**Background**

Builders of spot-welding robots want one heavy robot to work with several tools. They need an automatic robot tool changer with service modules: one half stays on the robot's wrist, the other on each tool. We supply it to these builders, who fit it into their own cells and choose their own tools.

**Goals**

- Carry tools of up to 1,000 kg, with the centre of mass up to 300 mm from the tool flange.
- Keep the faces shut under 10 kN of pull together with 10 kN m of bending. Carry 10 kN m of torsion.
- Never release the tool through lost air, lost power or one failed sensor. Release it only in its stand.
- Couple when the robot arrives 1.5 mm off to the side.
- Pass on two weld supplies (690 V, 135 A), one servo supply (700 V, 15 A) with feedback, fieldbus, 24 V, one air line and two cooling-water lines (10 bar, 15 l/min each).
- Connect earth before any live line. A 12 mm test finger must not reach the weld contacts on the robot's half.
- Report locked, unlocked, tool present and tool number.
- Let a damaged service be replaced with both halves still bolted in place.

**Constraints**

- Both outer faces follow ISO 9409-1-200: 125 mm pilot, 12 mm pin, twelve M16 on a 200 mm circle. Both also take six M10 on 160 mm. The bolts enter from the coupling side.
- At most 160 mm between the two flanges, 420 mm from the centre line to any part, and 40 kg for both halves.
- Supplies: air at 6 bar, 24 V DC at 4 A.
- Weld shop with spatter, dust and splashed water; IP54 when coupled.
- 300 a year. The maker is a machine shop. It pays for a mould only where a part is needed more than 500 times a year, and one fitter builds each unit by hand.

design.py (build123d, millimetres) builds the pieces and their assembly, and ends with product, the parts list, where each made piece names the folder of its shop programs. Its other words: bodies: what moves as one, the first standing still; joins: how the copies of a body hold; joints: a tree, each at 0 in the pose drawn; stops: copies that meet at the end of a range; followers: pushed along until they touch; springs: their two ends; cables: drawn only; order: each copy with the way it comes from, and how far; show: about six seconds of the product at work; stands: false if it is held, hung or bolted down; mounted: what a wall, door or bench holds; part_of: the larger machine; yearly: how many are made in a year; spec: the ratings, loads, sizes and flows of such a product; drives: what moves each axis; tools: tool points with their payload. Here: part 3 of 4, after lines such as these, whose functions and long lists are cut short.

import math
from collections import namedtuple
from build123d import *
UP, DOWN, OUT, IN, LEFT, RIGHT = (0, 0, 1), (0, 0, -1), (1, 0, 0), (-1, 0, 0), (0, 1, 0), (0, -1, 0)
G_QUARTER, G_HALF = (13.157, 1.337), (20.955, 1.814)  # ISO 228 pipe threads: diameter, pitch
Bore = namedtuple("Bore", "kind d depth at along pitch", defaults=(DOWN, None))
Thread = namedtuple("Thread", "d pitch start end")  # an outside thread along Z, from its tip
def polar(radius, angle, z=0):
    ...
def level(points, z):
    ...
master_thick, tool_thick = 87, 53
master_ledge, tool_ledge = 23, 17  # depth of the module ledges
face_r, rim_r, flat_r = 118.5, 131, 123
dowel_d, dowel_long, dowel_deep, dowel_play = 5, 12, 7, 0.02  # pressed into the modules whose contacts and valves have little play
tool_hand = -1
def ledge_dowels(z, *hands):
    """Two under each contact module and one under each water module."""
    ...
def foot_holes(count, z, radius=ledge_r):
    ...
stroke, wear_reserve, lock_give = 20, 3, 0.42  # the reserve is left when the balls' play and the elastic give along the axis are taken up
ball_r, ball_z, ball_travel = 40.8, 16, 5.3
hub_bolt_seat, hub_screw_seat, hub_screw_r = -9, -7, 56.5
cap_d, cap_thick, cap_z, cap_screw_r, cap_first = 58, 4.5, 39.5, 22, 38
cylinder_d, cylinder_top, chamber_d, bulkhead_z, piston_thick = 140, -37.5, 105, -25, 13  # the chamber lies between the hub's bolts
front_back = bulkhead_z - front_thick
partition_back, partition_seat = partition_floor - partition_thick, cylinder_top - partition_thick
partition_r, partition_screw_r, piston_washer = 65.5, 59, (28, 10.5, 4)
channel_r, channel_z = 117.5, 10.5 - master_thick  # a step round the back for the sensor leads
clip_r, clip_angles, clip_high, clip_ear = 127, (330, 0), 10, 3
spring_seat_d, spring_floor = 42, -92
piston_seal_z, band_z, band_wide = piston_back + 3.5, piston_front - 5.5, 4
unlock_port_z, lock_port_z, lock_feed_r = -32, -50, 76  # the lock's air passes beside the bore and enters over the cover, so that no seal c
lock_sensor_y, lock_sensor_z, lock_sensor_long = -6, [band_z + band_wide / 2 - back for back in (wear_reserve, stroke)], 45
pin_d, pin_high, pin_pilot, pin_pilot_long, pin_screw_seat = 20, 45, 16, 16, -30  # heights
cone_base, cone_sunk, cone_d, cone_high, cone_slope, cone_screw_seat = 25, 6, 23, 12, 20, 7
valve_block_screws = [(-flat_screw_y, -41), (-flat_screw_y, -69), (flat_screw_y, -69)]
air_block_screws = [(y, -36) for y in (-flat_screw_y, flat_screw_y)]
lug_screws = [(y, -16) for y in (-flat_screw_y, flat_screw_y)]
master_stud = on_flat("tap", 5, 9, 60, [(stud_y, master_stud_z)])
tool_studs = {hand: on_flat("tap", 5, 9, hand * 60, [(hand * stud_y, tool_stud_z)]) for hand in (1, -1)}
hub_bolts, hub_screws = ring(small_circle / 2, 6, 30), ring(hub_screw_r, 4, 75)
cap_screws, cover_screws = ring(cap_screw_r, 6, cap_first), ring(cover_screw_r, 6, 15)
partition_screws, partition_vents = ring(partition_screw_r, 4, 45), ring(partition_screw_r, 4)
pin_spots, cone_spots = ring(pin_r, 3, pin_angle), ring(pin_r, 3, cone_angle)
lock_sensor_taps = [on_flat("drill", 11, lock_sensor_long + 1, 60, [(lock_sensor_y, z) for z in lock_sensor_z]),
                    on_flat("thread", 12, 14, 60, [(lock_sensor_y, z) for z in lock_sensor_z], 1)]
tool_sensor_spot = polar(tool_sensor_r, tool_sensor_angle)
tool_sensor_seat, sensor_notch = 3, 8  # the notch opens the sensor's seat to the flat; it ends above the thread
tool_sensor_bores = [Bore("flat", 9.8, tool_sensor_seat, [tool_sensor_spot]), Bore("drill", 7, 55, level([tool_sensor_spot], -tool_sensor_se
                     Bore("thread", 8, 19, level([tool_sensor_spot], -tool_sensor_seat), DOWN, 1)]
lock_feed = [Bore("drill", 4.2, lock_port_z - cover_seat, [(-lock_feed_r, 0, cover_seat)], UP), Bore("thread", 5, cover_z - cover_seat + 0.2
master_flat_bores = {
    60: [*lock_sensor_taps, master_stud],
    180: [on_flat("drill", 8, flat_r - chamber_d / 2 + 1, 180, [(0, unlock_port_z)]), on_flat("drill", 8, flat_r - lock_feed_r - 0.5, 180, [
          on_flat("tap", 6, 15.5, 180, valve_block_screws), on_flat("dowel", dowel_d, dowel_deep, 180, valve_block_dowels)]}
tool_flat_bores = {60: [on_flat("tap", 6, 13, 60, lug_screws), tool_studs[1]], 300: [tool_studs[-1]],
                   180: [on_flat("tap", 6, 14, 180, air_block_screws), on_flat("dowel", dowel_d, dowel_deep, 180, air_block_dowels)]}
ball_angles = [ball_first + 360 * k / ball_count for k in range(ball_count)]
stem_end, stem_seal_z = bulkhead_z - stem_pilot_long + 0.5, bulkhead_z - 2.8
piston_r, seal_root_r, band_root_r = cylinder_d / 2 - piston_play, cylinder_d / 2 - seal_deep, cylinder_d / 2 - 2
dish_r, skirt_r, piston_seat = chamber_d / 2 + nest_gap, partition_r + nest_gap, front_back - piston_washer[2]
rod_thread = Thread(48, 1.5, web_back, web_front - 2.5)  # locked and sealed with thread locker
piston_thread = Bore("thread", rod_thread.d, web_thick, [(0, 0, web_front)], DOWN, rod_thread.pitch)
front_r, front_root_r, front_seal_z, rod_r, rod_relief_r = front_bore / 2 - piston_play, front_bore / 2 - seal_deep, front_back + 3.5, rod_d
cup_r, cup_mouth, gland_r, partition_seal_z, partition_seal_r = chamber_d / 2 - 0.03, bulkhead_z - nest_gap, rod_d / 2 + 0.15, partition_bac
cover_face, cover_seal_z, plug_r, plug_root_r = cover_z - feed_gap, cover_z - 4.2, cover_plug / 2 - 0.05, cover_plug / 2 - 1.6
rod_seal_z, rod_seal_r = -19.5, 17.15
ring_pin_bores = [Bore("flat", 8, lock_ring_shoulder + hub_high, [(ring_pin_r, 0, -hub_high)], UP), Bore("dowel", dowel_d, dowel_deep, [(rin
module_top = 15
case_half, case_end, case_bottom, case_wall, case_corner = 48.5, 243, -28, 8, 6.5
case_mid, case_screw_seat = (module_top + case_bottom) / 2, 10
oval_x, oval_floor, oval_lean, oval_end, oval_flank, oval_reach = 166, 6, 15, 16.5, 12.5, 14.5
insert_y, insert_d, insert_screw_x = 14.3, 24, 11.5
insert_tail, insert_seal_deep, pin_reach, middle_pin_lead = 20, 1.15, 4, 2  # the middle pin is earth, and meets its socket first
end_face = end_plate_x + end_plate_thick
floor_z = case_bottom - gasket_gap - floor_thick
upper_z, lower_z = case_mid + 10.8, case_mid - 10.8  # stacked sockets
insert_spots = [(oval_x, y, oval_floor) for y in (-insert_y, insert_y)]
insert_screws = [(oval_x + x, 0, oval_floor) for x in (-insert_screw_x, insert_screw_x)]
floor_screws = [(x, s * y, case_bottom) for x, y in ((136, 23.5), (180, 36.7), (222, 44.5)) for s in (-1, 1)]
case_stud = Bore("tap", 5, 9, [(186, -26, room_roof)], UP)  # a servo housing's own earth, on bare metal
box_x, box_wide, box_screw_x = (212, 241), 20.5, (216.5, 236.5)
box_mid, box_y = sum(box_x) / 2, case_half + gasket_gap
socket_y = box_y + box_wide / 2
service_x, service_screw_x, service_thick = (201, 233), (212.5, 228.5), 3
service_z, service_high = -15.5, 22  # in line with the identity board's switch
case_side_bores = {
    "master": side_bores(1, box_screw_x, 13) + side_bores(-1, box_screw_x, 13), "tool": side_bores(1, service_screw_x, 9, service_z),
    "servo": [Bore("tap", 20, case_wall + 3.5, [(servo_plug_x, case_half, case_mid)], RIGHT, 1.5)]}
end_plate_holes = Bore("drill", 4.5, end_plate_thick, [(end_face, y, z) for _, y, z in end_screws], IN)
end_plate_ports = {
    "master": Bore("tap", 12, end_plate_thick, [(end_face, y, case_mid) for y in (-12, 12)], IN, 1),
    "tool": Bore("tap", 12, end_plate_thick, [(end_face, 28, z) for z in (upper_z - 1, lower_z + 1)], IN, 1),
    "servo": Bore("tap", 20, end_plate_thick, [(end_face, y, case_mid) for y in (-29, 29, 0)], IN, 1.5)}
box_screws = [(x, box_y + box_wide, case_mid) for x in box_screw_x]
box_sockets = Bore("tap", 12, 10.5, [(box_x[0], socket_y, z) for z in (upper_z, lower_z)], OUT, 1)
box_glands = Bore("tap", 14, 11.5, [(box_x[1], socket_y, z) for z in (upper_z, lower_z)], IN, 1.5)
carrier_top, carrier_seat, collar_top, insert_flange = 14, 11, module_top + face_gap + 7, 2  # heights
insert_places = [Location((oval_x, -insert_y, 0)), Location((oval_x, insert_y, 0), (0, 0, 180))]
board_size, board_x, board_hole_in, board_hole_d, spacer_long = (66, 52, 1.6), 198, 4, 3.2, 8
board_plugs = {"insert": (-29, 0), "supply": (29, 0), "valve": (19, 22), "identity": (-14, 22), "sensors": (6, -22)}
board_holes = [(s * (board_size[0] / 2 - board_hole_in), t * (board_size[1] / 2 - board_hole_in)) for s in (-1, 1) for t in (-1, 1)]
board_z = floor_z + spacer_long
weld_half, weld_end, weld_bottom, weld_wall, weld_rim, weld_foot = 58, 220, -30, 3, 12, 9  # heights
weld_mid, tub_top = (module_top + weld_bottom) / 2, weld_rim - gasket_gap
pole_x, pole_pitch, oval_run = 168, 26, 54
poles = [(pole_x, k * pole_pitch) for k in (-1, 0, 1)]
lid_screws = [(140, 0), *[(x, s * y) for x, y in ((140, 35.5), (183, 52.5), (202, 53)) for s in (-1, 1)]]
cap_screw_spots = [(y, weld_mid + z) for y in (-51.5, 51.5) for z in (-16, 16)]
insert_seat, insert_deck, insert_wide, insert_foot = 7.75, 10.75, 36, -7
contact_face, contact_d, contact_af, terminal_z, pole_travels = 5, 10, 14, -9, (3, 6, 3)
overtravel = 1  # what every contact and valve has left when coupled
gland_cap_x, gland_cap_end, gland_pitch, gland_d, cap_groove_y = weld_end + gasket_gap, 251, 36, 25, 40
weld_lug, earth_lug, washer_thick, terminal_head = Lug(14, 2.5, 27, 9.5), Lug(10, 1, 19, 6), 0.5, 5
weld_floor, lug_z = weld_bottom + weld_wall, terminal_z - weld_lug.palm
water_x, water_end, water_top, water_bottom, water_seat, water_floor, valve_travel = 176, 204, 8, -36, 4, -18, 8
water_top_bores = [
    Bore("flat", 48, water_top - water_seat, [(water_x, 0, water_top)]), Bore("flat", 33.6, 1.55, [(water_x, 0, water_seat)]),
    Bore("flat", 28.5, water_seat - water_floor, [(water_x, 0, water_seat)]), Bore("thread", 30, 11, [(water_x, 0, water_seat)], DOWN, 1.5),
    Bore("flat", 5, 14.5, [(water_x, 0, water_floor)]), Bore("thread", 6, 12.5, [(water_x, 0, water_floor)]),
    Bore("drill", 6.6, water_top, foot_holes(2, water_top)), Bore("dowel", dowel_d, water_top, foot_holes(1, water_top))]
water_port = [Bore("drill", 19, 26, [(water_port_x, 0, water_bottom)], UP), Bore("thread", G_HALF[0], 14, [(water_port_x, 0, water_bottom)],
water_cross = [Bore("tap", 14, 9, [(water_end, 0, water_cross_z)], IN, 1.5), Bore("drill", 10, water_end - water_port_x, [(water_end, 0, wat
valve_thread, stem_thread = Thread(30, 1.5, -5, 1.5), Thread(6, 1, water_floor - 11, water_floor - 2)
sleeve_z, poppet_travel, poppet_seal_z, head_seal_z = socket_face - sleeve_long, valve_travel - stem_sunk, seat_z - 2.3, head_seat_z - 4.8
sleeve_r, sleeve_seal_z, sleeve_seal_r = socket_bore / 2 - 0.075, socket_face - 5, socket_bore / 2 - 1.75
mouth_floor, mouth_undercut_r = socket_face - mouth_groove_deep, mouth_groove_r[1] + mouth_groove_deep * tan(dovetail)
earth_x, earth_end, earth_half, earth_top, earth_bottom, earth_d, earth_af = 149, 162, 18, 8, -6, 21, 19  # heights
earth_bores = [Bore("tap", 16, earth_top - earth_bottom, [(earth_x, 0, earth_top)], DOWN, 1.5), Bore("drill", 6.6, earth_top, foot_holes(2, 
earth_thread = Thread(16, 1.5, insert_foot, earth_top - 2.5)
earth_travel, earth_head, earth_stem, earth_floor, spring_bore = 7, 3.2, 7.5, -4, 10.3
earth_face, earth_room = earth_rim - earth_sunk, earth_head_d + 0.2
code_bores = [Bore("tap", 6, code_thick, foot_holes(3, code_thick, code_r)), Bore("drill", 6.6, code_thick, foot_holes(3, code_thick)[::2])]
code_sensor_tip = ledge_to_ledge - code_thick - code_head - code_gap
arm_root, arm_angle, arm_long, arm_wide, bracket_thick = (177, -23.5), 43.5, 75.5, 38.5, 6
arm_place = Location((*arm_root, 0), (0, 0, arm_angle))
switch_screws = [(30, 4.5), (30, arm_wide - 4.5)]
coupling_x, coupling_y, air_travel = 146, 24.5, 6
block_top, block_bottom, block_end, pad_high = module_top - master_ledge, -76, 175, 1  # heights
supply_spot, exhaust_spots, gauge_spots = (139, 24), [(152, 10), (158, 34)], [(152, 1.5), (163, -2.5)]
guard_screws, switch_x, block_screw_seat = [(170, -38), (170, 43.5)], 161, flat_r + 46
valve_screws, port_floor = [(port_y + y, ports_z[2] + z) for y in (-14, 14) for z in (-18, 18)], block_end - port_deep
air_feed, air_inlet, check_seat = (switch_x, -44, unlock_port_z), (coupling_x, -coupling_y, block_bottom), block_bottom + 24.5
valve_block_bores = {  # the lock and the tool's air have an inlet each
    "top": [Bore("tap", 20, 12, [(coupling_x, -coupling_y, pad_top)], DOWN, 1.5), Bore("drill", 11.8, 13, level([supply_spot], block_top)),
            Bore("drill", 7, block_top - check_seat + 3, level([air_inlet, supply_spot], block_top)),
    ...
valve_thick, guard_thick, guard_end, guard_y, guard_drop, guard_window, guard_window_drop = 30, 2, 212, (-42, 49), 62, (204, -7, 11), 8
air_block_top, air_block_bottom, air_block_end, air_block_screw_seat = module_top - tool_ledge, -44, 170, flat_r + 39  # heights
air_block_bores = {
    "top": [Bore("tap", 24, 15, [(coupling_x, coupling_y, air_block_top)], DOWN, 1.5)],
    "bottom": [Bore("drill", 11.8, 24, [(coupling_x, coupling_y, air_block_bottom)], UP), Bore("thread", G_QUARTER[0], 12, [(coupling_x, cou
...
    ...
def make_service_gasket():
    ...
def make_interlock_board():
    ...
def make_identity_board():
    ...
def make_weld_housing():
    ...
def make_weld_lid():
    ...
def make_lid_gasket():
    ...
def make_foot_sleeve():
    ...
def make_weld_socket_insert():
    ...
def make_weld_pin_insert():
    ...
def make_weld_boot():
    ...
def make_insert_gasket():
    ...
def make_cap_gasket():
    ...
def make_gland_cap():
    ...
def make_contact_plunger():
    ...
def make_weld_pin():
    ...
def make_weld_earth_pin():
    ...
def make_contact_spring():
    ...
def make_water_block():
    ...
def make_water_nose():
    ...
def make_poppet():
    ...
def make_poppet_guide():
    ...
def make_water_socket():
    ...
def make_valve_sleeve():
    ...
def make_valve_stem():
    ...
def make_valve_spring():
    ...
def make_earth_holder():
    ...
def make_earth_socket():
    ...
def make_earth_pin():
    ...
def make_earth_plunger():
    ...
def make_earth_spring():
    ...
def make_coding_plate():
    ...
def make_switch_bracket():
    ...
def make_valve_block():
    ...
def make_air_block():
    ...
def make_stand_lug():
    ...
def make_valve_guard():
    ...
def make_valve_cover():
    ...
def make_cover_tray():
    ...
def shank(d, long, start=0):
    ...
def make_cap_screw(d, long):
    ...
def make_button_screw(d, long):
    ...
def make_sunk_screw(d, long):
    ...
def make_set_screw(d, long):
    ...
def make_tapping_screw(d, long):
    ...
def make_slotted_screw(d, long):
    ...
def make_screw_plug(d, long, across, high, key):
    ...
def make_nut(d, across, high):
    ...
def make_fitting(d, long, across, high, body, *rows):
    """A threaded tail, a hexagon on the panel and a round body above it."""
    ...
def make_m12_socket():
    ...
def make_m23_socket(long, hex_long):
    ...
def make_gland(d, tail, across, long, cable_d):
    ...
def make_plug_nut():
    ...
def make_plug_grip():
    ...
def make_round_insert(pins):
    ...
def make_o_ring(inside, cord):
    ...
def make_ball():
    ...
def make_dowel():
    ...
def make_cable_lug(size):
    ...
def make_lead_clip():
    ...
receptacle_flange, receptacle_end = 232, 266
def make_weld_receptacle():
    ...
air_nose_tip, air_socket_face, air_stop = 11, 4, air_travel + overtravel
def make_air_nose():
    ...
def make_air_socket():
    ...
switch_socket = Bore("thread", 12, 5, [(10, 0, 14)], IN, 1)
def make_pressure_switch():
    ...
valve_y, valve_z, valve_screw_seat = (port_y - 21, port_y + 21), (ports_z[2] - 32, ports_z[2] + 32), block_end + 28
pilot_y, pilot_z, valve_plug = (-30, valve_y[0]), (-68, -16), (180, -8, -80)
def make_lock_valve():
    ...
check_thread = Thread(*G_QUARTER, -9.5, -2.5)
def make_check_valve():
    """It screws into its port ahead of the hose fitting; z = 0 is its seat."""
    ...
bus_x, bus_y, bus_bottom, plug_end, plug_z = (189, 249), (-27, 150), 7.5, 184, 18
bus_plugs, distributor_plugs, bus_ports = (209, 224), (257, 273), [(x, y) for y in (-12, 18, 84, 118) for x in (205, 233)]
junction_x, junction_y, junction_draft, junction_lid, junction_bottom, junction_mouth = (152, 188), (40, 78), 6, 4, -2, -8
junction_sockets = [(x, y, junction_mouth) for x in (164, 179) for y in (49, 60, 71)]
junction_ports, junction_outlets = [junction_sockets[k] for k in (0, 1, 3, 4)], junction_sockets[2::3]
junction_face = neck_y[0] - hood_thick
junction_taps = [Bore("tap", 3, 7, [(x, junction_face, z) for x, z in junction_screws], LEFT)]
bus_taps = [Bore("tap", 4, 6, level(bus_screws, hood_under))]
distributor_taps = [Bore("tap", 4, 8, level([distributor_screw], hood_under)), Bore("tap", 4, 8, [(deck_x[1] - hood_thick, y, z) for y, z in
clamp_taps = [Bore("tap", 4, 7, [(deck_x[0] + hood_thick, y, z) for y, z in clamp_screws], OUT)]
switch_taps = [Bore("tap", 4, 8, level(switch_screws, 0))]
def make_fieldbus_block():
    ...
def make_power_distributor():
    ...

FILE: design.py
def make_junction_box():
    (x0, x1), (y0, y1), seam = junction_x, junction_y, junction_bottom + junction_lid
    with BuildPart() as junction:
        base = oblong(x1 - x0, y1 - y0, 6, at_z(seam), ((x0 + x1) / 2, (y0 + y1) / 2))
        extrude(base, hood_under - seam, taper=junction_draft)
        extrude(base, -junction_lid)
        chamfer(junction.edges().group_by(Axis.Z)[0], 1)
        extrude(discs(9, at_z(junction_bottom), *junction_sockets), junction_mouth - junction_bottom)
        # The seat for the cover's tab
        seat = [(y0, junction_hem - 1), (junction_face, junction_hem - 1), (junction_face, hood_crease - 0.5), (neck_y[0] + 0.5, hood_under), (y0, hood_under)]
        extrude(outline(seat, at_x(junction_tab_x[0] - 0.5)), junction_tab_x[1] - junction_tab_x[0] + 1, dir=OUT, mode=Mode.SUBTRACT)
        bore(*junction_taps)
    return junction.part


def make_tray_grommet():
    r = grommet_d / 2
    return make_turned([(r - 2.5, -2, 0.6), (r + 3, -2, 0.8), (r + 3, 0), (r, 0), (r, tray_thick), (r + 3, tray_thick), (r + 3, tray_thick + 2, 0.8), (r - 2.5, tray_thick + 2, 0.6)])


def make_cable_clamp():
    with BuildPart() as clamp:
        (y0, z), (y1, _) = clamp_screws
        extrude(oblong(y1 - y0 + 8, 10, 3, at_x(deck_x[0] + hood_thick), ((y0 + y1) / 2, z)), 7)
        bore(*clamp_taps)
    return clamp.part


switch_start = 10


def make_stand_switch():
    with BuildPart() as switch:
        block((switch_start, arm_long - 1), (0.5, arm_wide + 4), (-24, 0))
        bore(*switch_taps)
    return switch.part


lock_sensor_head, tool_sensor_tail, code_sensor_long = 4, 34, 40
lock_sensor_profile = [(0, lock_sensor_head), (6.8, lock_sensor_head, 1), (6.8, 0), (6, 0), (6, -12), (5, -12), (5, -lock_sensor_long), (0, -lock_sensor_long)]
tool_sensor_profile = [(0, -0.2), (4.7, -0.2), (4.7, -tool_sensor_seat), (4, -tool_sensor_seat), (4, -20), (3, -20), (3, -tool_sensor_tail), (0, -tool_sensor_tail)]

code_sensor_profile = [(0, code_sensor_tip), (3.2, code_sensor_tip, 0.4), (3.2, code_sensor_tip - 4), (4, code_sensor_tip - 4), (4, code_sensor_tip - code_sensor_long),
                       (0, code_sensor_tip - code_sensor_long)]


# ================================================================ assembly
def at(spot, facing=UP):
    return Location(Plane(spot, z_dir=facing))


def seats(frames, spots, facing=UP):
    return [frame * at(spot, facing) for frame in frames for spot in spots]


def copies(piece, places):
    return [place * piece for place in places]


def along_x(x, spots):
    return [(x, y, z) for y, z in spots]


boxes = [signal[0], signal[0] * Pos(0, 0, 2 * case_mid) * Rot(180, 0, 0)]
box_socket_seats = seats(boxes, box_sockets.at, IN)
plug_seats = [box_socket_seats[1], box_socket_seats[2]]
lug_seats = [p * Pos(0, 0, lug_z) for p in plungers + weld_pins]
earth_seats = [earth_socket * Pos(0, 0, insert_foot), earth_pin * Pos(0, 0, insert_foot),
               *[half * Location(Plane(stud.at[0], polar(1, hand * 150), stud.along)) for half, stud, hand in ((master, master_stud, 1), (tool, tool_studs[tool_hand], tool_hand))],
               *[frame * Pos(case_stud.at[0]) for frame in servo]]
dowel_rows = [(master, ledge_dowels(-master_ledge, 1)), (master, master_flat_bores[180][-1]),
              (tool, ledge_dowels(-tool_ledge, tool_hand)), (tool, tool_flat_bores[180][-1]), (tool, ring_pin_bores[-1])]
clips = [master * Rot(0, 0, angle) for angle in clip_angles]
gland_seats = seats(tool_welds, [(gland_cap_end, k * gland_pitch, weld_mid) for k in (-1, 0, 1)], OUT)
grommet = hood * folded(tray_roots["inner"], 90 + side_lean, tray_thick).location * Pos(grommet_spot)
pressure_switch = valve_block * Location(Plane((switch_x, -44, lock_port_z), OUT, RIGHT))

if __name__ == "__main__":
    foot_screw, short_foot_screw = make_cap_screw(6, 20), make_cap_screw(6, 16)
    assembly = Compound(children=[
        master * make_master_body(),  # Master body-1
        master * make_stem_bush(),  # Stem bush-1
        master * Pos(0, 0, rod_seal_z) * make_o_ring(29.5, 2.5),  # Rod seal-1
        master * make_lock_hub(),  # Lock hub-1
        *copies(make_ball(), seats([master], [polar(ball_r, a, ball_z) for a in ball_angles])),  # Ball
        master * make_cam(),  # Cam-1
        master * make_cam_cap(),  # Cam cap-1
        *copies(make_sunk_screw(4, 10), seats([master], level(cap_screws, cap_z + cap_thick))),  # Cam cap screw
        *copies(make_cap_screw(10, 22), seats([master], level(hub_bolts, hub_bolt_seat))),  # Hub bolt
        *copies(make_cap_screw(6, 18), seats([master], level(hub_screws, hub_screw_seat))),  # Hub screw
        master * Pos(0, 0, stem_seal_z) * make_o_ring(17.5, 1.5),  # Stem seal-1
        master * make_front_piston(),  # Front piston-1
        master * Pos(0, 0, front_seal_z) * make_o_ring(94.5, 3),  # Front piston seal-1
        master * make_partition(),  # Partition-1
        master * Pos(0, 0, partition_seal_z) * make_o_ring(51.5, 2.5),  # Partition seal-1
        *copies(make_sunk_screw(5, 16), seats([master], level(partition_screws, partition_seat + 0.05), DOWN)),  # Partition screw
        master * Pos(0, 0, piston_seat) * make_ring(*piston_washer),  # Piston washer-1
        master * at(lock_feed[1].at[0], DOWN) * make_set_screw(5, 5),  # Lock feed plug-1
        master * make_piston(),  # Piston-1
        master * Pos(0, 0, piston_seal_z) * make_o_ring(134.5, 3),  # Piston seal-1
        master * Pos(0, 0, band_z + 0.05) * make_ring(cylinder_d - 0.06, 2 * band_root_r, band_wide - 0.1),  # Guide band-1
        master * at((0, 0, piston_seat), DOWN) * make_cap_screw(10, 20),  # Piston screw-1
        master * Pos(0, 0, spring_floor) * make_lock_spring(),  # Lock spring-1
        master * make_rear_cover(),  # Rear cover-1
        master * Pos(0, 0, cover_seal_z) * make_o_ring(139, 2),  # Cover seal-1
        *copies(make_sunk_screw(6, 20), seats([master], level(cover_screws, 0.08 - master_thick), DOWN)),  # Cover screw
        *copies(make_guide_pin(), seats([master], pin_spots)),  # Guide pin
        *copies(make_cap_screw(8, 30), seats([master], level(pin_spots, pin_screw_seat), DOWN)),  # Pin screw
        *copies(make_centring_cone(), seats([master], cone_spots)),  # Centring cone
        *copies(make_cap_screw(4, 20), seats([master], level(cone_spots, cone_screw_seat))),  # Cone screw
        *copies(make_turned(lock_sensor_profile), seats([master], lock_sensor_taps[0].at, polar(1, 60))),  # Lock sensor
        master * Pos(tool_sensor_spot) * make_turned(tool_sensor_profile),  # Tool sensor-1
        *copies(make_lead_clip(), clips),  # Lead clip
        *copies(make_cap_screw(3, 10), seats(clips, [(clip_r, 0, channel_z - clip_ear)], DOWN)),  # Clip screw
        *copies(make_dowel(), [seat * Pos(0, 0, -dowel_long / 2) for half, row in dowel_rows for seat in seats([half], row.at, row.along)]),  # Dowel

        tool * make_tool_plate(),  # Tool plate-1
        tool * make_lock_ring(),  # Lock ring-1
        *copies(make_guide_bush(), seats([tool], pin_spots)),  # Guide bush
        *copies(make_cone_bush(), seats([tool], cone_spots)),  # Cone bush

        signal[0] * make_signal_housing(),  # Signal housing-1
        signal[1] * make_tool_signal_housing(),  # Tool signal housing-1
        *copies(make_servo_housing(), servo),  # Servo housing
        *copies(make_o_ring(insert_tail, 1.5), seats(cases, level(insert_spots, oval_floor - insert_seal_deep / 2))),  # Insert seal
        *copies(make_round_insert(False), [case * place for case in cases[::2] for place in insert_places]),  # Socket insert
        *copies(make_round_insert(True), [case * place for case in cases[1::2] for place in insert_places]),  # Pin insert
        *copies(make_insert_carrier(), cases[::2]),  # Insert carrier
        *copies(make_contact_collar(), cases[1::2]),  # Contact collar
        *copies(make_collar_boot(), cases[1::2]),  # Collar boot
        *copies(make_cap_screw(3, 10), seats(cases, level(insert_screws, carrier_seat))),  # Carrier screw
        *copies(make_end_gasket(), cases),  # End gasket
        signal[0] * make_signal_end_plate(),  # Signal end plate-1
        signal[1] * make_tool_end_plate(),  # Tool end plate-1
        *copies(make_servo_end_plate(), servo),  # Servo end plate
        *copies(make_button_screw(4, 16), seats(cases, end_plate_holes.at, OUT)),  # End plate screw
        *copies(make_m12_socket(), seats(signal[:1], end_plate_ports["master"].at, OUT) + seats(signal[1:], end_plate_ports["tool"].at, OUT) + box_socket_seats[::3]),  # M12 socket
        *copies(make_m12_socket(), plug_seats),  # Lead socket
        *copies(make_m23_socket(32, 5), seats(servo, end_plate_ports["servo"].at[:1], OUT)),  # Power socket
        servo[0] * at(end_plate_ports["servo"].at[1], OUT) * make_m23_socket(24, 3),  # Resolver socket-1
        servo[1] * at(end_plate_ports["servo"].at[1], OUT) * make_m23_socket(46, 24),  # Resolver coupler-1
        *copies(make_fitting(20, 6, 21, 6, [(0, 7), (9, 7), (10, 6)]), seats(servo, end_plate_ports["servo"].at[2:], OUT)),  # Blanking plug
        *copies(make_screw_plug(20, 6, 26, 2.5, 8), seats(servo, case_side_bores["servo"][0].at, LEFT)),  # Side plug
        *copies(make_floor_gasket(), cases),  # Floor gasket
        *copies(make_board_cover(), signal),  # Board cover
        *copies(make_floor_cover(), servo),  # Floor cover
        *copies(make_button_screw(3, 8), seats(cases, level(floor_screws, floor_z), DOWN)),  # Floor screw
        *copies(make_ring(4.2, 3, spacer_long), seats(signal, [(board_x + x, y, floor_z) for x, y in board_holes])),  # Board spacer
        signal[0] * Pos(board_x, 0, board_z) * make_interlock_board(),  # Interlock board-1
        signal[1] * Pos(board_x, 0, board_z) * make_identity_board(),  # Identity board-1
        *copies(make_button_screw(3, 6), seats(signal, [(board_x + x, y, board_z + board_size[2]) for x, y in board_holes])),  # Board screw
        *copies(make_box_gasket(), boxes),  # Box gasket
        boxes[0] * make_socket_box(),  # Socket box-1
        boxes[1] * make_gland_box(),  # Gland box-1
        *copies(make_sunk_screw(3, 25), seats(boxes, box_screws, LEFT)),  # Box screw
        *copies(make_gland(14, 6, 18, 13, 7.5), seats(boxes[1:], box_glands.at, OUT)),  # Bus gland
        *copies(make_plug_nut(), plug_seats),  # Plug nut
        *copies(make_plug_grip(), plug_seats),  # Plug grip
        signal[1] * make_service_gasket(),  # Service gasket-1
        signal[1] * make_service_cover(),  # Service cover-1
        *copies(make_cap_screw(3, 8), seats(signal[1:], [(x, box_y + service_thick, service_z) for x in service_screw_x], LEFT)),  # Service screw

        *copies(make_weld_housing(), welds),  # Weld housing
        *copies(make_weld_socket_insert(), master_welds),  # Weld socket insert
        *copies(make_insert_gasket(), master_welds),  # Insert gasket
        *copies(make_weld_pin_insert(), tool_welds),  # Weld pin insert
        *copies(make_weld_boot(), tool_welds),  # Weld boot
        *copies(make_contact_spring(), [p * Pos(0, 0, weld_floor) for p in plungers]),  # Contact spring
        *copies(make_contact_plunger(), plungers),  # Contact plunger
        *copies(make_weld_pin(), [w * Pos(*p) for w in tool_welds for p in poles[::2]]),  # Weld pin
        *copies(make_weld_earth_pin(), [w * Pos(*poles[1]) for w in tool_welds]),  # Weld earth pin
        *copies(make_cable_lug(weld_lug), [seat * Rot(180, 0, 0) for seat in lug_seats]),  # Cable lug
        *copies(make_cable_lug(earth_lug), earth_seats),  # Earth lug
        *copies(make_ring(10, 5.3, washer_thick), seats(lug_seats, [(0, 0, 0)], DOWN) + seats(earth_seats, [(0, 0, -earth_lug.palm)], DOWN)),  # Spring washer
        *copies(make_cap_screw(5, 10), seats(lug_seats, [(0, 0, -washer_thick)], DOWN)),  # Terminal screw
        *copies(make_cap_screw(5, 8), seats(earth_seats, [(0, 0, -earth_lug.palm - washer_thick)], DOWN)),  # Earth screw
        *copies(make_foot_sleeve(), seats(welds, foot_holes(4, 0))),  # Foot sleeve
        *copies(make_lid_gasket(), welds),  # Lid gasket
        *copies(make_weld_lid(), welds),  # Weld lid
        *copies(make_tapping_screw(2.9, 13), seats(welds, level(lid_screws, module_top))),  # Lid screw
        *copies(make_cap_gasket(), welds),  # Cap gasket
        *copies(make_weld_receptacle(), master_welds),  # Weld receptacle
        *copies(make_tapping_screw(3.5, 19), seats(master_welds, along_x(receptacle_flange - 2, cap_screw_spots), OUT)),  # Receptacle screw
        *copies(make_gland_cap(), tool_welds),  # Gland cap
        *copies(make_tapping_screw(3.5, 13), seats(tool_welds, along_x(gland_cap_x + weld_wall, cap_screw_spots), OUT)),  # Gland cap screw
        *copies(make_gland(gland_d, 8, 27, 22, 10), gland_seats),  # Weld gland
        *copies(make_nut(gland_d, 29, 4), [g * Pos(0, 0, -weld_wall - 4) * Rot(0, 0, 90) for g in gland_seats]),  # Gland nut

        *copies(make_water_block(), waters),  # Water block
        *copies(make_screw_plug(14, 7, 19, 2, 6), seats(waters, water_cross[0].at, OUT)),  # Water plug
        *copies(make_o_ring(29, 2), seats(noses + sockets, [(0, 0, water_seat - 0.78)])),  # Body seal
        *copies(make_valve_spring(), seats(noses + sockets, [(0, 0, water_floor)])),  # Valve spring
        *copies(make_poppet_guide(), noses),  # Poppet guide
        *copies(make_poppet(), noses),  # Poppet
        *copies(make_o_ring(18, 2), seats(noses, [(0, 0, poppet_seal_z)])),  # Poppet seal
        *copies(make_water_nose(), [n * Rot(0, 0, 30) for n in noses]),  # Water nose
        *copies(make_water_socket(), sockets),  # Water socket
        *copies(make_valve_sleeve(), sockets),  # Valve sleeve
        *copies(make_o_ring(26, 2), seats(sockets, [(0, 0, sleeve_seal_z)])),  # Sleeve seal
        *copies(make_o_ring(22.5, 2), seats(sockets, [(0, 0, mouth_floor + 1)])),  # Mouth seal
        *copies(make_valve_stem(), sockets),  # Valve stem
        *copies(make_o_ring(12, 2), seats(sockets, [(0, 0, head_seal_z)])),  # Head seal

        *copies(make_earth_holder(), earth),  # Earth holder
        earth_socket * make_earth_socket(),  # Earth socket-1
        earth_socket * Pos(0, 0, earth_floor) * make_earth_spring(),  # Earth spring-1
        earth_socket * make_earth_plunger(),  # Earth plunger-1
        earth_pin * make_earth_pin(),  # Earth pin-1
        coding[1] * make_coding_plate(),  # Coding plate-1
        *copies(make_slotted_screw(6, 8), seats(coding[1:], code_bores[0].at)),  # Coding screw
        bracket * make_switch_bracket(),  # Switch bracket-1
        bracket * arm_place * make_stand_switch(),  # Stand switch-1
        *copies(make_button_screw(4, 12), seats([bracket * arm_place], level(switch_screws, bracket_thick))),  # Switch screw
        *copies(foot_screw, seats(cases, foot_holes(3, case_screw_seat)) + seats(welds, foot_holes(4, weld_foot)) + seats(waters, foot_holes(2, water_top))
                + seats(earth, foot_holes(2, earth_top)) + seats(coding[1:], code_bores[1].at)),  # Foot screw
        *copies(short_foot_screw, seats([bracket], foot_holes(2, bracket_thick)) + seats([hood], level(hood_screws, hood_thick))),  # Short foot screw

        valve_block * make_valve_block(),  # Valve block-1
        *copies(make_o_ring(11.5, 1.5), seats([valve_block], [(flat_r + 0.6, 0, z) for z in (unlock_port_z, lock_port_z)], OUT)),  # Port seal
        *copies(make_cap_screw(6, 60), seats([valve_block], along_x(block_screw_seat, valve_block_screws), OUT)),  # Valve block screw
        air_nose * make_air_nose(),  # Air nose-1
        air_nose * make_turned([(0, air_stop), (7, air_stop), (7, air_nose_tip, 0.3), (0, air_nose_tip)]),  # Air poppet-1
        valve_block * Pos(*supply_spot, block_top) * make_screw_plug(G_QUARTER[0], 8, 16, 2.5, 6),  # Supply plug-1
        valve_block * Pos(*supply_spot, check_seat) * make_check_valve(),  # Check valve-1
        *copies(make_screw_plug(8, 6, 10, 3, 4), seats([valve_block], level(exhaust_spots, block_top))),  # Silencer
        *copies(make_set_screw(4, 5), seats([valve_block], level(gauge_spots, block_top))),  # Gauge plug
        valve_block * at(air_feed, RIGHT) * make_set_screw(8, 8),  # Feed plug-1
        pressure_switch * make_pressure_switch(),  # Pressure switch-1
        pressure_switch * at(switch_socket.at[0], OUT) * make_turned([*shank(12, 4)[::-1], (8, 0), (8, 7), (7, 7), (7, 21, 0.6), (4.5, 21), (4.5, 13), (0, 13)]),  # Pressure switch socket-1
        valve_block * make_lock_valve(),  # Lock valve-1
        *copies(make_cap_screw(5, 35), seats([valve_block], along_x(valve_screw_seat, valve_screws), OUT)),  # Valve screw
        valve_block * make_valve_guard(),  # Valve guard-1
        *copies(make_button_screw(4, 8), seats([valve_block], level(guard_screws, block_top + guard_thick))),  # Guard screw
        air_block * make_air_block(),  # Air block-1
        *copies(make_cap_screw(6, 50), seats([air_block], along_x(air_block_screw_seat, air_block_screws), OUT)),  # Air block screw
        air_socket * make_air_socket(),  # Air socket-1
        air_socket * Pos(0, 0, 1) * make_ring(21, 14.2, air_socket_face - 1),  # Air sleeve-1
        lug * make_stand_lug(),  # Stand lug-1
        *copies(foot_screw, seats([lug], along_x(lug_screw_seat, lug_screws), OUT)),  # Stand lug screw

        hood * make_valve_cover(),  # Valve cover-1
        *copies(make_turned(code_sensor_profile), seats([hood], level(code_spots, 0))),  # Coding sensor
        *copies(make_nut(8, 13, 4), seats([hood], level(code_spots, hood_thick) + level(code_spots, -4))),  # Sensor nut
        hood * make_fieldbus_block(),  # Fieldbus block-1
        hood * make_junction_box(),  # Junction box-1
        *copies(make_button_screw(3, 8), seats([hood], [(x, junction_face - hood_thick, z) for x, z in junction_screws], RIGHT)),  # Junction screw
        hood * make_power_distributor(),  # Power distributor-1
        hood * make_cable_clamp(),  # Cable clamp-1
        *copies(make_button_screw(4, 8), seats([hood], level([*bus_screws, distributor_screw], hood_top))),  # Valve cover screw
        hood * make_cover_tray(),  # Cover tray-1
        grommet * make_tray_grommet(),  # Tray grommet-1
        *copies(make_button_screw(4, 10), seats([hood], along_x(deck_x[1] + tray_thick, distributor_side_screws), OUT)
                + seats([hood], along_x(deck_x[0] - tray_thick, clamp_screws), IN)),  # Tray screw
    ])


# ================================================================ product
def point(frame, *spot):
    return [round(v, 3) for v in (frame * Pos(*spot)).position]


def way(frame, direction):
    return [round(v, 5) for v in ((frame * Pos(direction)).position - frame.position).normalized()]


def named(piece, count, lot=0, first=1):
    """The names of one lot of a piece's copies."""
    return [f"{piece}-{first + lot * count + k}" for k in range(count)]


def inside(*rows):
    return [{"male": False, "d": row.d, "pitch": pitch_of(row), "from": list(spot), "to": list(Vector(spot) + Vector(row.along) * row.depth)}
            for row in rows if row.kind in ("tap", "thread") for spot in row.at]


def outside(*threads):
    return [{"male": True, "d": t.d, "pitch": t.pitch, "from": [0, 0, t.end], "to": [0, 0, t.start]} for t in threads]


def tail(d, pitch, long):
    return outside(Thread(d, pitch, -long, 0))


def made(name, material, finish, **more):
    return {name: {"folder": name.lower().replace(" ", "_"), "material": material, "finish": finish, **more}}


def unit(name, finish, material, grams, **more):
    return {"bought": name, "finish": finish, "material": material, "grams": grams, **more}


def standard(**sizes):
    return {name.replace("_", " "): {"bought": size, "finish": "black rubber" if size.startswith("ORING") else "stainless steel"} for name, size in sizes.items()}


AL70, AL60, AL50 = "aluminium 7075-T6", "aluminium 6061-T6", "aluminium 5052-H32"
HARD, STAINLESS, NYLON, PBT, EPDM = "stainless steel 420", "stainless steel 303", "PA6-GF30 V0", "PBT-GF30 V0", "rubber EPDM"
SLATE, CREAM, BLACK, GREY, PALE = (f"{colour} anodised" for colour in ("#363b50", "#f6eedc", "#18191a", "#b9babc", "#ececec"))
SLATE_PLASTIC, BRUSHED = "#363b50 plastic", "#e9e8e4 brushed stainless steel"
STEEL, NICKEL, RUBBER, WIRE, EARTH_WIRE = "stainless steel", "nickel", "black rubber", "#70737a rubber", "#e6d81e rubber"

pieces = {
    **made("Master body", AL70, SLATE, threads=inside(*lock_sensor_taps, *tool_sensor_bores)), **made("Tool plate", AL70, SLATE),
    **made("Lock hub", HARD, STEEL), **made("Cam", "case-hardening steel 16MnCr5", "steel"), **made("Cam cap", STAINLESS, STEEL),
    **made("Front piston", "steel C45", NICKEL, threads=outside(rod_thread)), **made("Partition", AL70, "aluminium"),
    **made("Piston", AL70, "aluminium", threads=inside(piston_thread)), **made("Rear cover", "steel C45", "blackened steel"), **made("Stem bush", "phosphor bronze", "bronze"),

    **made("Lock spring", "spring steel", "spring steel"), **made("Lock ring", "bearing steel 100Cr6", NICKEL), **made("Guide pin", HARD, STEEL),
    **made("Centring cone", HARD, STEEL), **made("Guide bush", HARD, STEEL), **made("Cone bush", HARD, STEEL),
    **made("Signal housing", AL60, CREAM), **made("Tool signal housing", AL60, CREAM), **made("Servo housing", AL60, CREAM, threads=inside(*case_side_bores["servo"])),
    **made("Insert carrier", AL60, "#8b8c90 anodised"), **made("Contact collar", AL60, "#d8d0c2 anodised"), **made("Collar boot", EPDM, RUBBER),
    **made("End gasket", EPDM, RUBBER), **made("Floor gasket", EPDM, RUBBER), **made("Box gasket", EPDM, RUBBER), **made("Service gasket", EPDM, RUBBER),
    **made("Signal end plate", AL60, PALE, threads=inside(end_plate_ports["master"])), **made("Tool end plate", AL60, PALE, threads=inside(end_plate_ports["tool"])),
    **made("Servo end plate", AL60, PALE, threads=inside(end_plate_ports["servo"])),
    **made("Board cover", AL50, PALE), **made("Floor cover", AL50, PALE), **made("Service cover", AL50, "aluminium"),
    **made("Interlock board", "FR4", "green plastic"), **made("Identity board", "FR4", "green plastic"),
    **made("Socket box", AL60, PALE, threads=inside(box_sockets)), **made("Gland box", AL60, PALE, threads=inside(box_sockets, box_glands)),
    **made("Weld housing", NYLON, SLATE_PLASTIC), **made("Weld lid", NYLON, SLATE_PLASTIC), **made("Gland cap", NYLON, SLATE_PLASTIC),
    **made("Weld socket insert", PBT, "#e3ecd6 plastic"), **made("Weld pin insert", PBT, "#b8b7b2 plastic"),
    **made("Weld boot", EPDM, "#2a2d3a rubber"), **made("Insert gasket", EPDM, RUBBER), **made("Cap gasket", EPDM, "#2a2d3a rubber"),
    **made("Lid gasket", EPDM, "#2a2d3a rubber"), **made("Foot sleeve", STAINLESS, STEEL),
    **made("Contact spring", "spring steel", "spring steel"), **made("Contact plunger", "copper", "silver"), **made("Weld pin", "copper", "silver"),
    **made("Weld earth pin", "copper", "silver"), **made("Earth plunger", "brass C360", "gold"), **made("Earth spring", "spring steel", "spring steel"),
    **made("Water block", AL60, BLACK, threads=inside(*water_top_bores, *water_port, *water_cross)), **made("Valve spring", "stainless steel 304", STEEL),
    **made("Water nose", STAINLESS, STEEL, threads=outside(valve_thread)), **made("Water socket", STAINLESS, STEEL, threads=outside(valve_thread)),
    **made("Poppet guide", STAINLESS, STEEL, threads=outside(stem_thread)), **made("Valve stem", STAINLESS, STEEL, threads=outside(stem_thread)),
    **made("Poppet", "acetal (POM)", SLATE_PLASTIC), **made("Valve sleeve", "acetal (POM)", SLATE_PLASTIC),
    **made("Earth holder", AL60, "#33353f anodised", threads=inside(*earth_bores)), **made("Earth socket", "brass C360", "brass", threads=outside(earth_thread)),
    **made("Earth pin", "brass C360", "silver", threads=outside(earth_thread)),
    **made("Coding plate", AL60, PALE), **made("Switch bracket", AL50, GREY), **made("Stand lug", AL60, "#2e3140 anodised"),
    **made("Valve block", AL60, BLACK, threads=inside(*sum(valve_block_bores.values(), []))),
    **made("Air block", AL60, "#25262c anodised", threads=inside(*sum(air_block_bores.values(), []))),
    **made("Valve guard", AL50, "#d4d5d7 anodised"), **made("Valve cover", "stainless steel 304", BRUSHED), **made("Cover tray", "stainless steel 304", BRUSHED),
    # Screws and plugs go in with thread locker, which also seals those that reach into an air passage. The water valves' rings are EPDM, the others nitrile.
    **standard(
        Ball="BALL 18", Cam_cap_screw="ISO10642 M4x10", Piston_screw="ISO4762 M10x20",
        Cover_screw="ISO10642 M6x20", Pin_screw="ISO4762 M8x30", Cone_screw="ISO4762 M4x20", Carrier_screw="ISO4762 M3x10", End_plate_screw="ISO7380 M4x16",
        Floor_screw="ISO7380 M3x8", Board_spacer="STANDOFF M3x8", Board_screw="ISO7380 M3x6", Box_screw="ISO10642 M3x25", Service_screw="ISO4762 M3x8",
        Dowel="ISO2338 5x12", Clip_screw="ISO4762 M3x10", Earth_screw="ISO4762 M5x8", Spring_washer="DIN137 M5", Feed_plug="ISO4026 M8x8",
        Terminal_screw="ISO4762 M5x10", Lid_screw="TAPPING 2.9x13", Receptacle_screw="TAPPING 3.5x19", Gland_cap_screw="TAPPING 3.5x13",
        Switch_screw="ISO7380 M4x12", Foot_screw="ISO4762 M6x20", Short_foot_screw="ISO4762 M6x16", Valve_block_screw="ISO4762 M6x60",
        Gauge_plug="ISO4026 M4x5", Valve_screw="ISO4762 M5x35", Guard_screw="ISO7380 M4x8", Air_block_screw="ISO4762 M6x50", Stand_lug_screw="ISO4762 M6x20",
        Sensor_nut="ISO4035 M8x1", Junction_screw="ISO7380 M3x8", Valve_cover_screw="ISO7380 M4x8", Tray_screw="ISO7380 M4x10",
        Rod_seal="ORING 29.5x2.5", Stem_seal="ORING 17.5x1.5", Piston_seal="ORING 134.5x3", Cover_seal="ORING 139x2", Port_seal="ORING 11.5x1.5",
        Front_piston_seal="ORING 94.5x3", Partition_seal="ORING 51.5x2.5", Partition_screw="ISO10642 M5x16", Lock_feed_plug="ISO4026 M5x5",
        Body_seal="ORING 29x2", Poppet_seal="ORING 18x2", Mouth_seal="ORING 22.5x2", Sleeve_seal="ORING 26x2", Head_seal="ORING 12x2", Insert_seal="ORING 20x1.5"),
    # The hub's screws carry the whole clamp: they are tightened to 83 and 17 N m
    "Hub bolt": {"bought": "ISO4762 M10x22 12.9", "finish": "zinc flake"}, "Hub screw": {"bought": "ISO4762 M6x18 12.9", "finish": "zinc flake"},
    "Guide band": unit("split PTFE piston guide band with magnet strip 140x136x4", "#6b5a48 plastic", "PTFE", 11, flexible=True),
    "Piston washer": unit("hardened washer DIN 6340, 10.5 x 28 x 4", "blackened steel", "steel", 17),
    "Lock sensor": unit("magnetic position sensor M12x1, taught window of 5 mm, 24 V PNP", "black plastic", "brass", 25, threads=tail(12, 1, 12)),
    "Tool sensor": unit("inductive sensor M8x1 with collar, 24 V PNP, normally closed", "#9fb0b4 plastic", "stainless steel", 8, threads=outside(Thread(8, 1, -20, -tool_sensor_seat))),
    "Coding sensor": unit("inductive sensor M8x1, 4 mm range, 24 V PNP", "brass", "brass", 12, threads=outside(Thread(8, 1, code_sensor_tip - code_sensor_long, code_sensor_tip - 4))),
    "Socket insert": unit("round connector insert, 19 sprung sockets, 700 V 15 A", "#cfcfcf plastic", "PBT", 14),
    "Pin insert": unit("round connector insert, 19 pins, 700 V 15 A", "#c9c0b4 plastic", "PBT", 16),
    "M12 socket": unit("M12 panel socket, 5 poles, 60 V 4 A", NICKEL, "brass", 12, threads=tail(12, 1, 6)),
    "Lead socket": unit("M12 panel plug, 5 poles, 60 V 4 A", NICKEL, "brass", 12, threads=tail(12, 1, 6) + outside(Thread(12, 1, 10, 2.5))),
    "Power socket": unit("M23 panel socket, 6 poles, 700 V 28 A", NICKEL, "brass", 60, threads=tail(20, 1.5, 6)),
    "Resolver socket": unit("M23 panel socket, 17 poles, 125 V 7 A", NICKEL, "brass", 45, threads=tail(20, 1.5, 6)),
    "Resolver coupler": unit("M23 panel coupler, 17 poles, 125 V 7 A", NICKEL, "brass", 85, threads=tail(20, 1.5, 6)),
    "Blanking plug": unit("hexagon blanking plug M20x1.5", NICKEL, "brass", 20, threads=tail(20, 1.5, 6)),
    "Side plug": unit("round blanking plug M20x1.5", NICKEL, "brass", 16, threads=tail(20, 1.5, 6)),
    "Bus gland": unit("cable gland M14x1.5", NICKEL, "brass", 20, threads=tail(14, 1.5, 6)),
    "Plug nut": unit("moulded M12 cable socket, 5 poles, 60 V 4 A", NICKEL, "brass", 8, threads=inside(Bore("thread", 12, 7, [(0, 0, 3)], UP, 1))),
    "Plug grip": unit("moulded M12 cable socket, 5 poles, 60 V 4 A", "black plastic", "TPU", 5),
    "Cable lug": unit("tubular cable lug 25 mm2 M5", "tin", "copper", 9),
    "Earth lug": unit("ring terminal 6 mm2 M5", "tin", "copper", 2),
    "Lead clip": unit("screw-on clip for two 4 mm leads", "black plastic", "PA6", 1),
    "Weld receptacle": unit("flat weld power receptacle, 3 poles, 690 V 135 A", SLATE_PLASTIC, "PA6", 260),
    "Weld gland": unit("cable gland M25x1.5", NICKEL, "brass", 55, threads=tail(gland_d, 1.5, 8)),
    "Gland nut": unit("gland lock nut M25x1.5", NICKEL, "brass", 8, threads=inside(Bore("thread", gland_d, 4, [(0, 0, 0)], UP, 1.5))),
    "Water plug": unit("sealing screw plug M14x1.5", STEEL, "stainless steel", 12, threads=tail(14, 1.5, 7)),
    "Coding screw": unit("slotted cheese head screw M6x8, ISO 1207", STEEL, "stainless steel", 4, threads=tail(6, 1, 8)),
    "Stand switch": unit("coded safety switch, 24 V, two channels", "#b9babc plastic", "PBT", 95, threads=inside(*switch_taps)),
    "Air nose": unit("flat-face air coupling plug M20x1.5, 10 bar", STEEL, "stainless steel", 55, threads=tail(20, 1.5, 10)),
    "Air poppet": unit("flat-face air coupling plug M20x1.5, 10 bar", "#4a5066 plastic", "acetal", 2),
    "Air socket": unit("flat-face air coupling socket M24x1.5, 10 bar", STEEL, "stainless steel", 50, threads=tail(24, 1.5, 13)),
    "Air sleeve": unit("flat-face air coupling socket M24x1.5, 10 bar", SLATE_PLASTIC, "acetal", 1),
    "Supply plug": unit("sealing screw plug G1/4", STEEL, "stainless steel", 10, threads=tail(*G_QUARTER, 8)),
    "Check valve": unit("screw-in check valve G1/4, 10 bar", STEEL, "stainless steel", 5, threads=outside(check_thread)),
    "Silencer": unit("sintered silencer M8x1", "brass", "brass", 4, threads=tail(8, 1, 6)),
    "Pressure switch": unit("pressure switch 1 to 10 bar, M10x1, 24 V", "#3a3c48 plastic", "PA6", 35, threads=tail(10, 1, 8) + inside(switch_socket)),
    "Pressure switch socket": unit("pressure switch 1 to 10 bar, M10x1, 24 V", NICKEL, "brass", 15, threads=tail(12, 1, 4)),
    # Its spring returns it to lock
    "Lock valve": unit("5/2 solenoid valve ISO 5599-1 size 1, spring return, with port gasket, 24 V 2 W, 10 bar", "black plastic", "aluminium", 290),
    "Fieldbus block": unit("IP67 fieldbus block, 16 inputs and outputs, 24 V", "#77797d plastic", "PBT", 520, threads=inside(*bus_taps)),
    "Power distributor": unit("IP67 power distributor with four electronic fuses, 24 V 4 A", "#8d8f93 plastic", "PBT", 450, threads=inside(*distributor_taps)),
    "Junction box": unit("sensor junction box, four inputs and two outlets, 24 V", "#4a4845 plastic", "PBT", 60, threads=inside(*junction_taps)),
    "Tray grommet": unit("open cable grommet for a 20 hole in 1.5 sheet", RUBBER, EPDM, 2),
    "Cable clamp": unit("cable tie saddle with two M4 threads", "black plastic", "PA6", 4, threads=inside(*clamp_taps)),
}

# ---------------------------------------------------------------- what moves
bodies = {"frame": ["Master body-1", "Tool plate-1"],
          "piston": ["Piston-1", "Cam-1", "Cam cap-1", *named("Cam cap screw", 6), "Piston screw-1", "Stem seal-1", "Piston seal-1", "Guide band-1",
                     "Front piston-1", "Front piston seal-1", "Piston washer-1"]}
joints = [{"name": "lock", "type": "slide", "on": "frame", "moves": "piston", "at": point(master, 0, 0, bulkhead_z), "axis": UP, "range": [-stroke, 0]}]
stops = [{"joint": "lock", "at": 0, "between": ["Front piston-1", "Master body-1"]}, {"joint": "lock", "at": -stroke, "between": ["Piston-1", "Rear cover-1"]}]
springs = [{"copy": "Lock spring-1", "from": ["frame", point(master, 0, 0, spring_floor)], "to": ["piston", point(master, 0, 0, front_back)]}]
followers, pressed = [], {}

# The cam throws the balls out; the tool's race presses them back as the halves dock or part
for k, angle in enumerate(ball_angles, 1):
    name = f"ball {k}"
    bodies[name] = [f"Ball-{k}"]
    joints.append({"name": name, "type": "slide", "on": "frame", "moves": name, "at": point(master, *polar(ball_r, angle, ball_z)),
                   "axis": way(master, polar(1, angle)), "range": [-ball_travel, 0.05]})
    followers.append({"joint": name, "between": [f"Ball-{k}", "Cam-1"], "pushed": True})


def sprung(name, parts, frame, docked, shut, opened, spring=None, ends=None):
    """A valve or contact that the other half presses back as it docks."""
    bodies[name], pressed[name], travel = parts, -docked, docked + overtravel
    joints.append({"name": name, "type": "slide", "on": "frame", "moves": name, "at": point(frame, 0, 0, 10), "axis": UP, "range": [-travel, 0]})
    stops.extend({"joint": name, "at": end, "between": pair} for end, pair in ((0, shut), (-travel, opened)) if pair)
    if spring:
        springs.append({"copy": spring, "from": ["frame", point(frame, 0, 0, ends[0])], "to": [name, point(frame, 0, 0, ends[1])]})


for k in (1, 2):
    sprung(f"poppet {k}", [f"Poppet-{k}", f"Poppet seal-{k}"], noses[k - 1], poppet_travel, [f"Poppet-{k}", f"Water nose-{k}"], [f"Poppet-{k}", f"Poppet guide-{k}"],
           f"Valve spring-{k}", (water_floor, sleeve_z))
    sprung(f"sleeve {k}", [f"Valve sleeve-{k}", f"Sleeve seal-{k}", f"Mouth seal-{k}"], sockets[k - 1], valve_travel, [f"Valve sleeve-{k}", f"Valve stem-{k}"],
           [f"Valve sleeve-{k}", f"Water socket-{k}"], f"Valve spring-{k + 2}", (water_floor, sleeve_z))
weld_terminals = [[f"Cable lug-{k}", f"Spring washer-{k}", f"Terminal screw-{k}"] for k in range(1, len(lug_seats) + 1)]
earth_terminals = [[f"Earth lug-{k}", f"Spring washer-{len(lug_seats) + k}", f"Earth screw-{k}"] for k in range(1, len(earth_seats) + 1)]
for k, (frame, travel) in enumerate(zip(plungers, 2 * pole_travels), 1):
    n = (k - 1) // len(poles) + 1
    sprung(f"contact {k}", [f"Contact plunger-{k}", *weld_terminals[k - 1]], frame, travel, [f"Contact plunger-{k}", f"Weld socket insert-{n}"],
           [f"Terminal screw-{k}", f"Weld housing-{n}"], f"Contact spring-{k}", (weld_floor, lug_z))
sprung("earth contact", ["Earth plunger-1", *earth_terminals[0]], earth_socket, earth_travel, ["Earth lug-1", "Earth socket-1"], ["Earth plunger-1", "Earth socket-1"],
       "Earth spring-1", (earth_floor, earth_face - earth_head))
sprung("air poppet", ["Air poppet-1"], air_nose, air_travel, None, ["Air poppet-1", "Air nose-1"])
sprung("air sleeve", ["Air sleeve-1"], air_socket, air_travel, None, ["Air sleeve-1", "Air socket-1"])

housings = ["Signal housing-1", "Tool signal housing-1", *named("Servo housing", 2)]
case_dowels = [named("Dowel", 2, 0, first) for first in (1, 9, 3, 11)]
water_dowels = [f"Dowel-{k}" for k in (5, 6, 13, 14)]
flat_dowels = [named("Dowel", 2, 0, first) for first in (7, 15)]
joins = [["Stem bush-1", "Master body-1", "press"], ["Lock ring-1", "Tool plate-1", "press"],
         *[[bush, "Tool plate-1", "press"] for bush in named("Guide bush", 3) + named("Cone bush", 3)],
         *[[dowel, plate, "press"] for plate, pair in zip(bodies["frame"], flat_dowels) for dowel in pair], ["Dowel-17", "Tool plate-1", "press"],
         *[[dowel, housing, "press"] for housing, pair in zip(housings, case_dowels) for dowel in pair],
         *[[dowel, f"Water block-{k}", "press"] for k, dowel in enumerate(water_dowels, 1)],
         *[[pin, f"Weld pin insert-{k + 1}", "press"] for k in (0, 1) for pin in (*named("Weld pin", 2, k), f"Weld earth pin-{k + 1}")],
         *[[spacer, f"Board cover-{k + 1}", "press"] for k in (0, 1) for spacer in named("Board spacer", 4, k)]]


# ---------------------------------------------------------------- cables
def via(frame, x, y, z, direction=None, body="frame"):
    return [body, point(frame, x, y, z), direction and way(frame, direction)]


def in_channel(depth, *angles):
    return [via(master, *polar(channel_r + 2.5, a, channel_z - depth), polar(1, a + 90)) for a in angles]


def cable(d, finish, *spots):
    for k, spot in enumerate(spots):
        spot[2] = spot[2] or list((Vector(spots[k + 1][1]) - Vector(spots[k - 1][1])).normalized())
    return {"d": d, "finish": finish, "through": list(spots)}


def weld_lead(k, n):
    """The 25 mm2 lead of pole k in weld module n, from its lug to the gland or, as sleeved braid that follows the contact, to the receptacle."""
    frame, y, on_master = welds[n], (k - 1) * gland_pitch, n < len(master_welds)
    z = lug_z + weld_lug.barrel / 2
    start = via(frame, pole_x + weld_lug.long, poles[k][1], z, OUT, f"contact {3 * n + k + 1}" if on_master else "frame")
    if on_master:
        return cable(9, RUBBER, start, via(frame, gland_cap_x, poles[k][1], z - pole_travels[k] / 2, OUT))
    stub = [via(frame, gland_cap_end + 22, y, weld_mid, OUT), via(frame, gland_cap_end + 54, y + 1, weld_mid, (1, 0.05, 0))] if n == 2 else [via(frame, gland_cap_end + 18, y, weld_mid, OUT)]
    return cable(10, EARTH_WIRE if k == 1 else "#2b2e3a rubber", start, via(frame, gland_cap_end - 9, y, weld_mid, OUT), *stub)


def insert_lead(frame, side, *rest):
    return cable(3, WIRE, via(frame, oval_x, side * insert_y, 0, DOWN), via(frame, oval_x + 12, side * insert_y, -11, OUT), *rest)


def from_lug(k, direction, body="frame"):
    return via(earth_seats[k], earth_lug.long, 0, -earth_lug.barrel / 2, direction, body)


def on_board(frame, plug):
    x, y = board_plugs[plug]
    return via(frame, board_x + x, y, board_z + board_size[2], DOWN)


def to_junction(port, before, *bundle):
    """A sensor lead, which runs in a bundle into the tray and up to its socket."""
    return cable(4, RUBBER, *before, *[via(hood, *spot) for spot in bundle], via(hood, *junction_ports[port], UP))


def lock_sensor_end(k):
    return via(master * Rot(0, 0, 60), flat_r + lock_sensor_head, lock_sensor_y, lock_sensor_z[k], OUT)


socket_tail = end_face - 6
# Supplies, none of them made here:
# - 24 V DC, fused at 4 A in the robot's controller, and the bus come to the M12 sockets of the master's signal module. They pass to the interlock board, to the
#   inserts (for the tool and its identity board), by the green cable to the fieldbus block, and by the pale one to the power distributor that feeds it.
# - The lock valve (24 V, 2 W) is fed through two safety relays in series, and a lost signal drops them. Each pulls on its own channel of the stand switch, or on
#   a live "no tool" signal of the tool sensor; the second also asks that the link through the tool's identity board be open. The controller reads both back.
#   The robot's stop button takes the 24 V away, which leaves the lock shut.
# - Tool sensor and stand switch reach the board through the junction box; lock and coding sensors report to the fieldbus block.
# - The tool's 24 V has a fuse of its own. Its number comes by four lines through the inserts and the board to the free M12 socket of the socket box.
# - The pressure switch watches the lock line. The robot's own lead plugs into it, as into the other open sockets.
# - Servo power (700 V, 15 A) and resolver lines run from the M23 sockets to the inserts; weld power (690 V, 135 A) from receptacle or gland to each lug.
# - Earth goes from each power socket to its housing, from there to the plate, and from plate to plate through the earth contact. The servo housings' feet, the
#   ledges under them, and the threads and screw seats of their end plates and floor covers are masked, so that all of these meet on bare metal.
#   On docking the plates' earth touches 7 mm before home, the weld and servo earths 6, the servo lines 4 and the weld phases 3.
# - Air at 6 bar enters the valve block from below: by one inlet and a check valve for the lock valve and its pilot, by another for the air coupling and the tool.
cables = [
    *[weld_lead(k, n) for n in range(len(welds)) for k in range(len(poles))],
    # The tool half lies turned over on the master, so its inserts are wired crosswise
    *[insert_lead(frame, side * hand, via(frame, socket_tail, side * 29, case_mid + 2 * side, OUT)) for frame, hand in zip(servo, (1, -1)) for side in (-1, 1)],
    *[cable(3, WIRE, via(frame, oval_x, -hand * insert_y, 0, DOWN), on_board(frame, "insert")) for frame, hand in zip(signal, (1, -1))],
    insert_lead(signal[0], 1, via(signal[0], 195, 17, -8, OUT), via(signal[0], 222, 17, case_mid, OUT), via(signal[0], socket_tail, 12, case_mid, OUT)),
    insert_lead(signal[1], -1, via(signal[1], socket_tail, 28, upper_z - 1, OUT)),
    *[cable(3, EARTH_WIRE, from_lug(4 + k, OUT), via(frame, socket_tail, -29, case_mid + 3, OUT)) for k, frame in enumerate(servo)],
    cable(4.5, EARTH_WIRE, from_lug(0, OUT, "earth contact"), via(master, *polar(152, 96, -41)), via(master, *polar(146, 90, -59)), from_lug(2, IN)),
    cable(4.5, EARTH_WIRE, from_lug(1, OUT), via(tool, *polar(147, tool_hand * 93, -35)), from_lug(3, IN)),
    *[cable(3, WIRE, via(boxes[1], box_x[1] - 5, socket_y, z, IN), via(boxes[1], box_mid + 2, case_half + 4, case_mid + 2.5 * side, RIGHT),
            via(boxes[1], box_mid + 2, case_half - case_wall, case_mid + 2.5 * side, RIGHT), via(signal[0], socket_tail, -12 * side, case_mid - 2, OUT))
      for z, side in ((upper_z, 1), (lower_z, -1))],
    cable(3, WIRE, via(signal[0], socket_tail, -12, case_mid, IN), on_board(signal[0], "supply")),
    cable(3, WIRE, via(signal[1], socket_tail, 28, lower_z + 1, IN), via(signal[1], 232, 18, -4), on_board(signal[1], "supply")),
    *[cable(2, WIRE, via(seat, 0, 0, -6, DOWN), via(box, box_mid - 2, case_half, case_mid, RIGHT), via(box, box_mid - 2, 34, case_mid), on_board(signal[0], plug))
      for seat, box, plug in zip(box_socket_seats, (boxes[0], *boxes, boxes[1]), ("identity", "valve", "sensors", "sensors"))],
    cable(6.5, "#b5dc8f rubber", via(boxes[1], box_x[1] - 5, socket_y, lower_z, OUT), via(boxes[1], box_x[1] + 16, socket_y, lower_z, OUT),
          via(hood, 131, 281, 10), via(hood, 181, 258, 16), via(hood, bus_plugs[0], plug_end, plug_z, RIGHT)),
    cable(7.5, "#e9e9e6 rubber", via(boxes[1], box_x[1] - 5, socket_y, upper_z, OUT), via(boxes[1], box_x[1] + 14, socket_y, upper_z, OUT),
          via(hood, 150, 268, 14), via(hood, 218, 255, 30), via(hood, distributor_plugs[0], plug_end, plug_z, RIGHT)),
    cable(4, RUBBER, via(hood, bus_plugs[1], plug_end, plug_z, LEFT), via(hood, 248, 209, 8, OUT), via(hood, distributor_plugs[1], plug_end, plug_z, RIGHT)),
    cable(5, RUBBER, via(plug_seats[0], 0, 0, 46, UP), via(master, *polar(146, 156, -45)), via(master, *polar(136, 161, -70)),
          via(master, *polar(146, 173, -82)), via(valve_block, *valve_plug, OUT)),
    cable(5, RUBBER, via(plug_seats[1], 0, 0, 46, UP), via(master, *polar(152, 107, -52)), via(master, *polar(158, 92, -62)),
          via(grommet, 0, -3.5, -14, UP), via(grommet, 0, -3.5, 4, UP), via(hood, 183, 86, -29, RIGHT), via(hood, *junction_outlets[1], UP)),
    cable(4, RUBBER, via(hood, *junction_outlets[0], DOWN), via(hood, 186, 66, -32, OUT), via(hood, *bus_ports[4], bus_bottom - 10, UP)),
    to_junction(2, [lock_sensor_end(0)], (141, 13, -21), (166, 18, -21), (180, 33, -22)),
    to_junction(3, [lock_sensor_end(1)], (141, 12, -36), (168, 19, -31), (183, 37, -28)),
    to_junction(0, [*[via(master, *tool_sensor_spot[:2], z, DOWN) for z in (-tool_sensor_tail, channel_z + 7)],
                    *in_channel(6.3, 303, 330, 0, 15), via(master, *polar(135, 31, channel_z - 4))], (137, -13, -36), (147, 8, -26), (167, 21, -26), (171, 36, -21)),
    to_junction(1, [via(bracket * arm_place, switch_start, 26, -12, IN), via(master, *polar(145, 261, -62)), via(master, *polar(136, 269, channel_z - 3)),
                    *in_channel(2.2, 286, 308, 330, 0, 25), via(master, *polar(135, 39, channel_z - 2))], (141, 3, -44), (165, 18, -37), (176, 39, -31)),
    *[cable(3, RUBBER, via(hood, *spot, code_sensor_tip - code_sensor_long, DOWN), via(hood, spot[0] + 14, (2 * spot[1] + grommet_spot[0]) / 3, -24),
            via(grommet, *across, 0, UP), via(hood, port[0] - 16, port[1], -20, OUT), via(hood, *port, bus_bottom - 10, UP))
      for spot, across, port in zip(code_spots, ((-4, 2), (0, 4), (4, 2)), (bus_ports[5], bus_ports[7], bus_ports[6]))],
]


# ---------------------------------------------------------------- order of assembly
def put(names, direction=UP, frame=master, travel=70):
    return {"put": [names] if isinstance(names, str) else names, "from": way(frame, direction), "travel": travel}


def group(name, first, *steps):
    return {"group": name, "steps": [{"put": [first]}, *steps]}


def sealed(name, piece, *rings):
    return group(name, piece, *[{"put": [r], "in_place": "opened"} for r in rings])


def terminal(parts, direction=DOWN, frame=master):
    return [put(part, direction, frame) for part in parts]
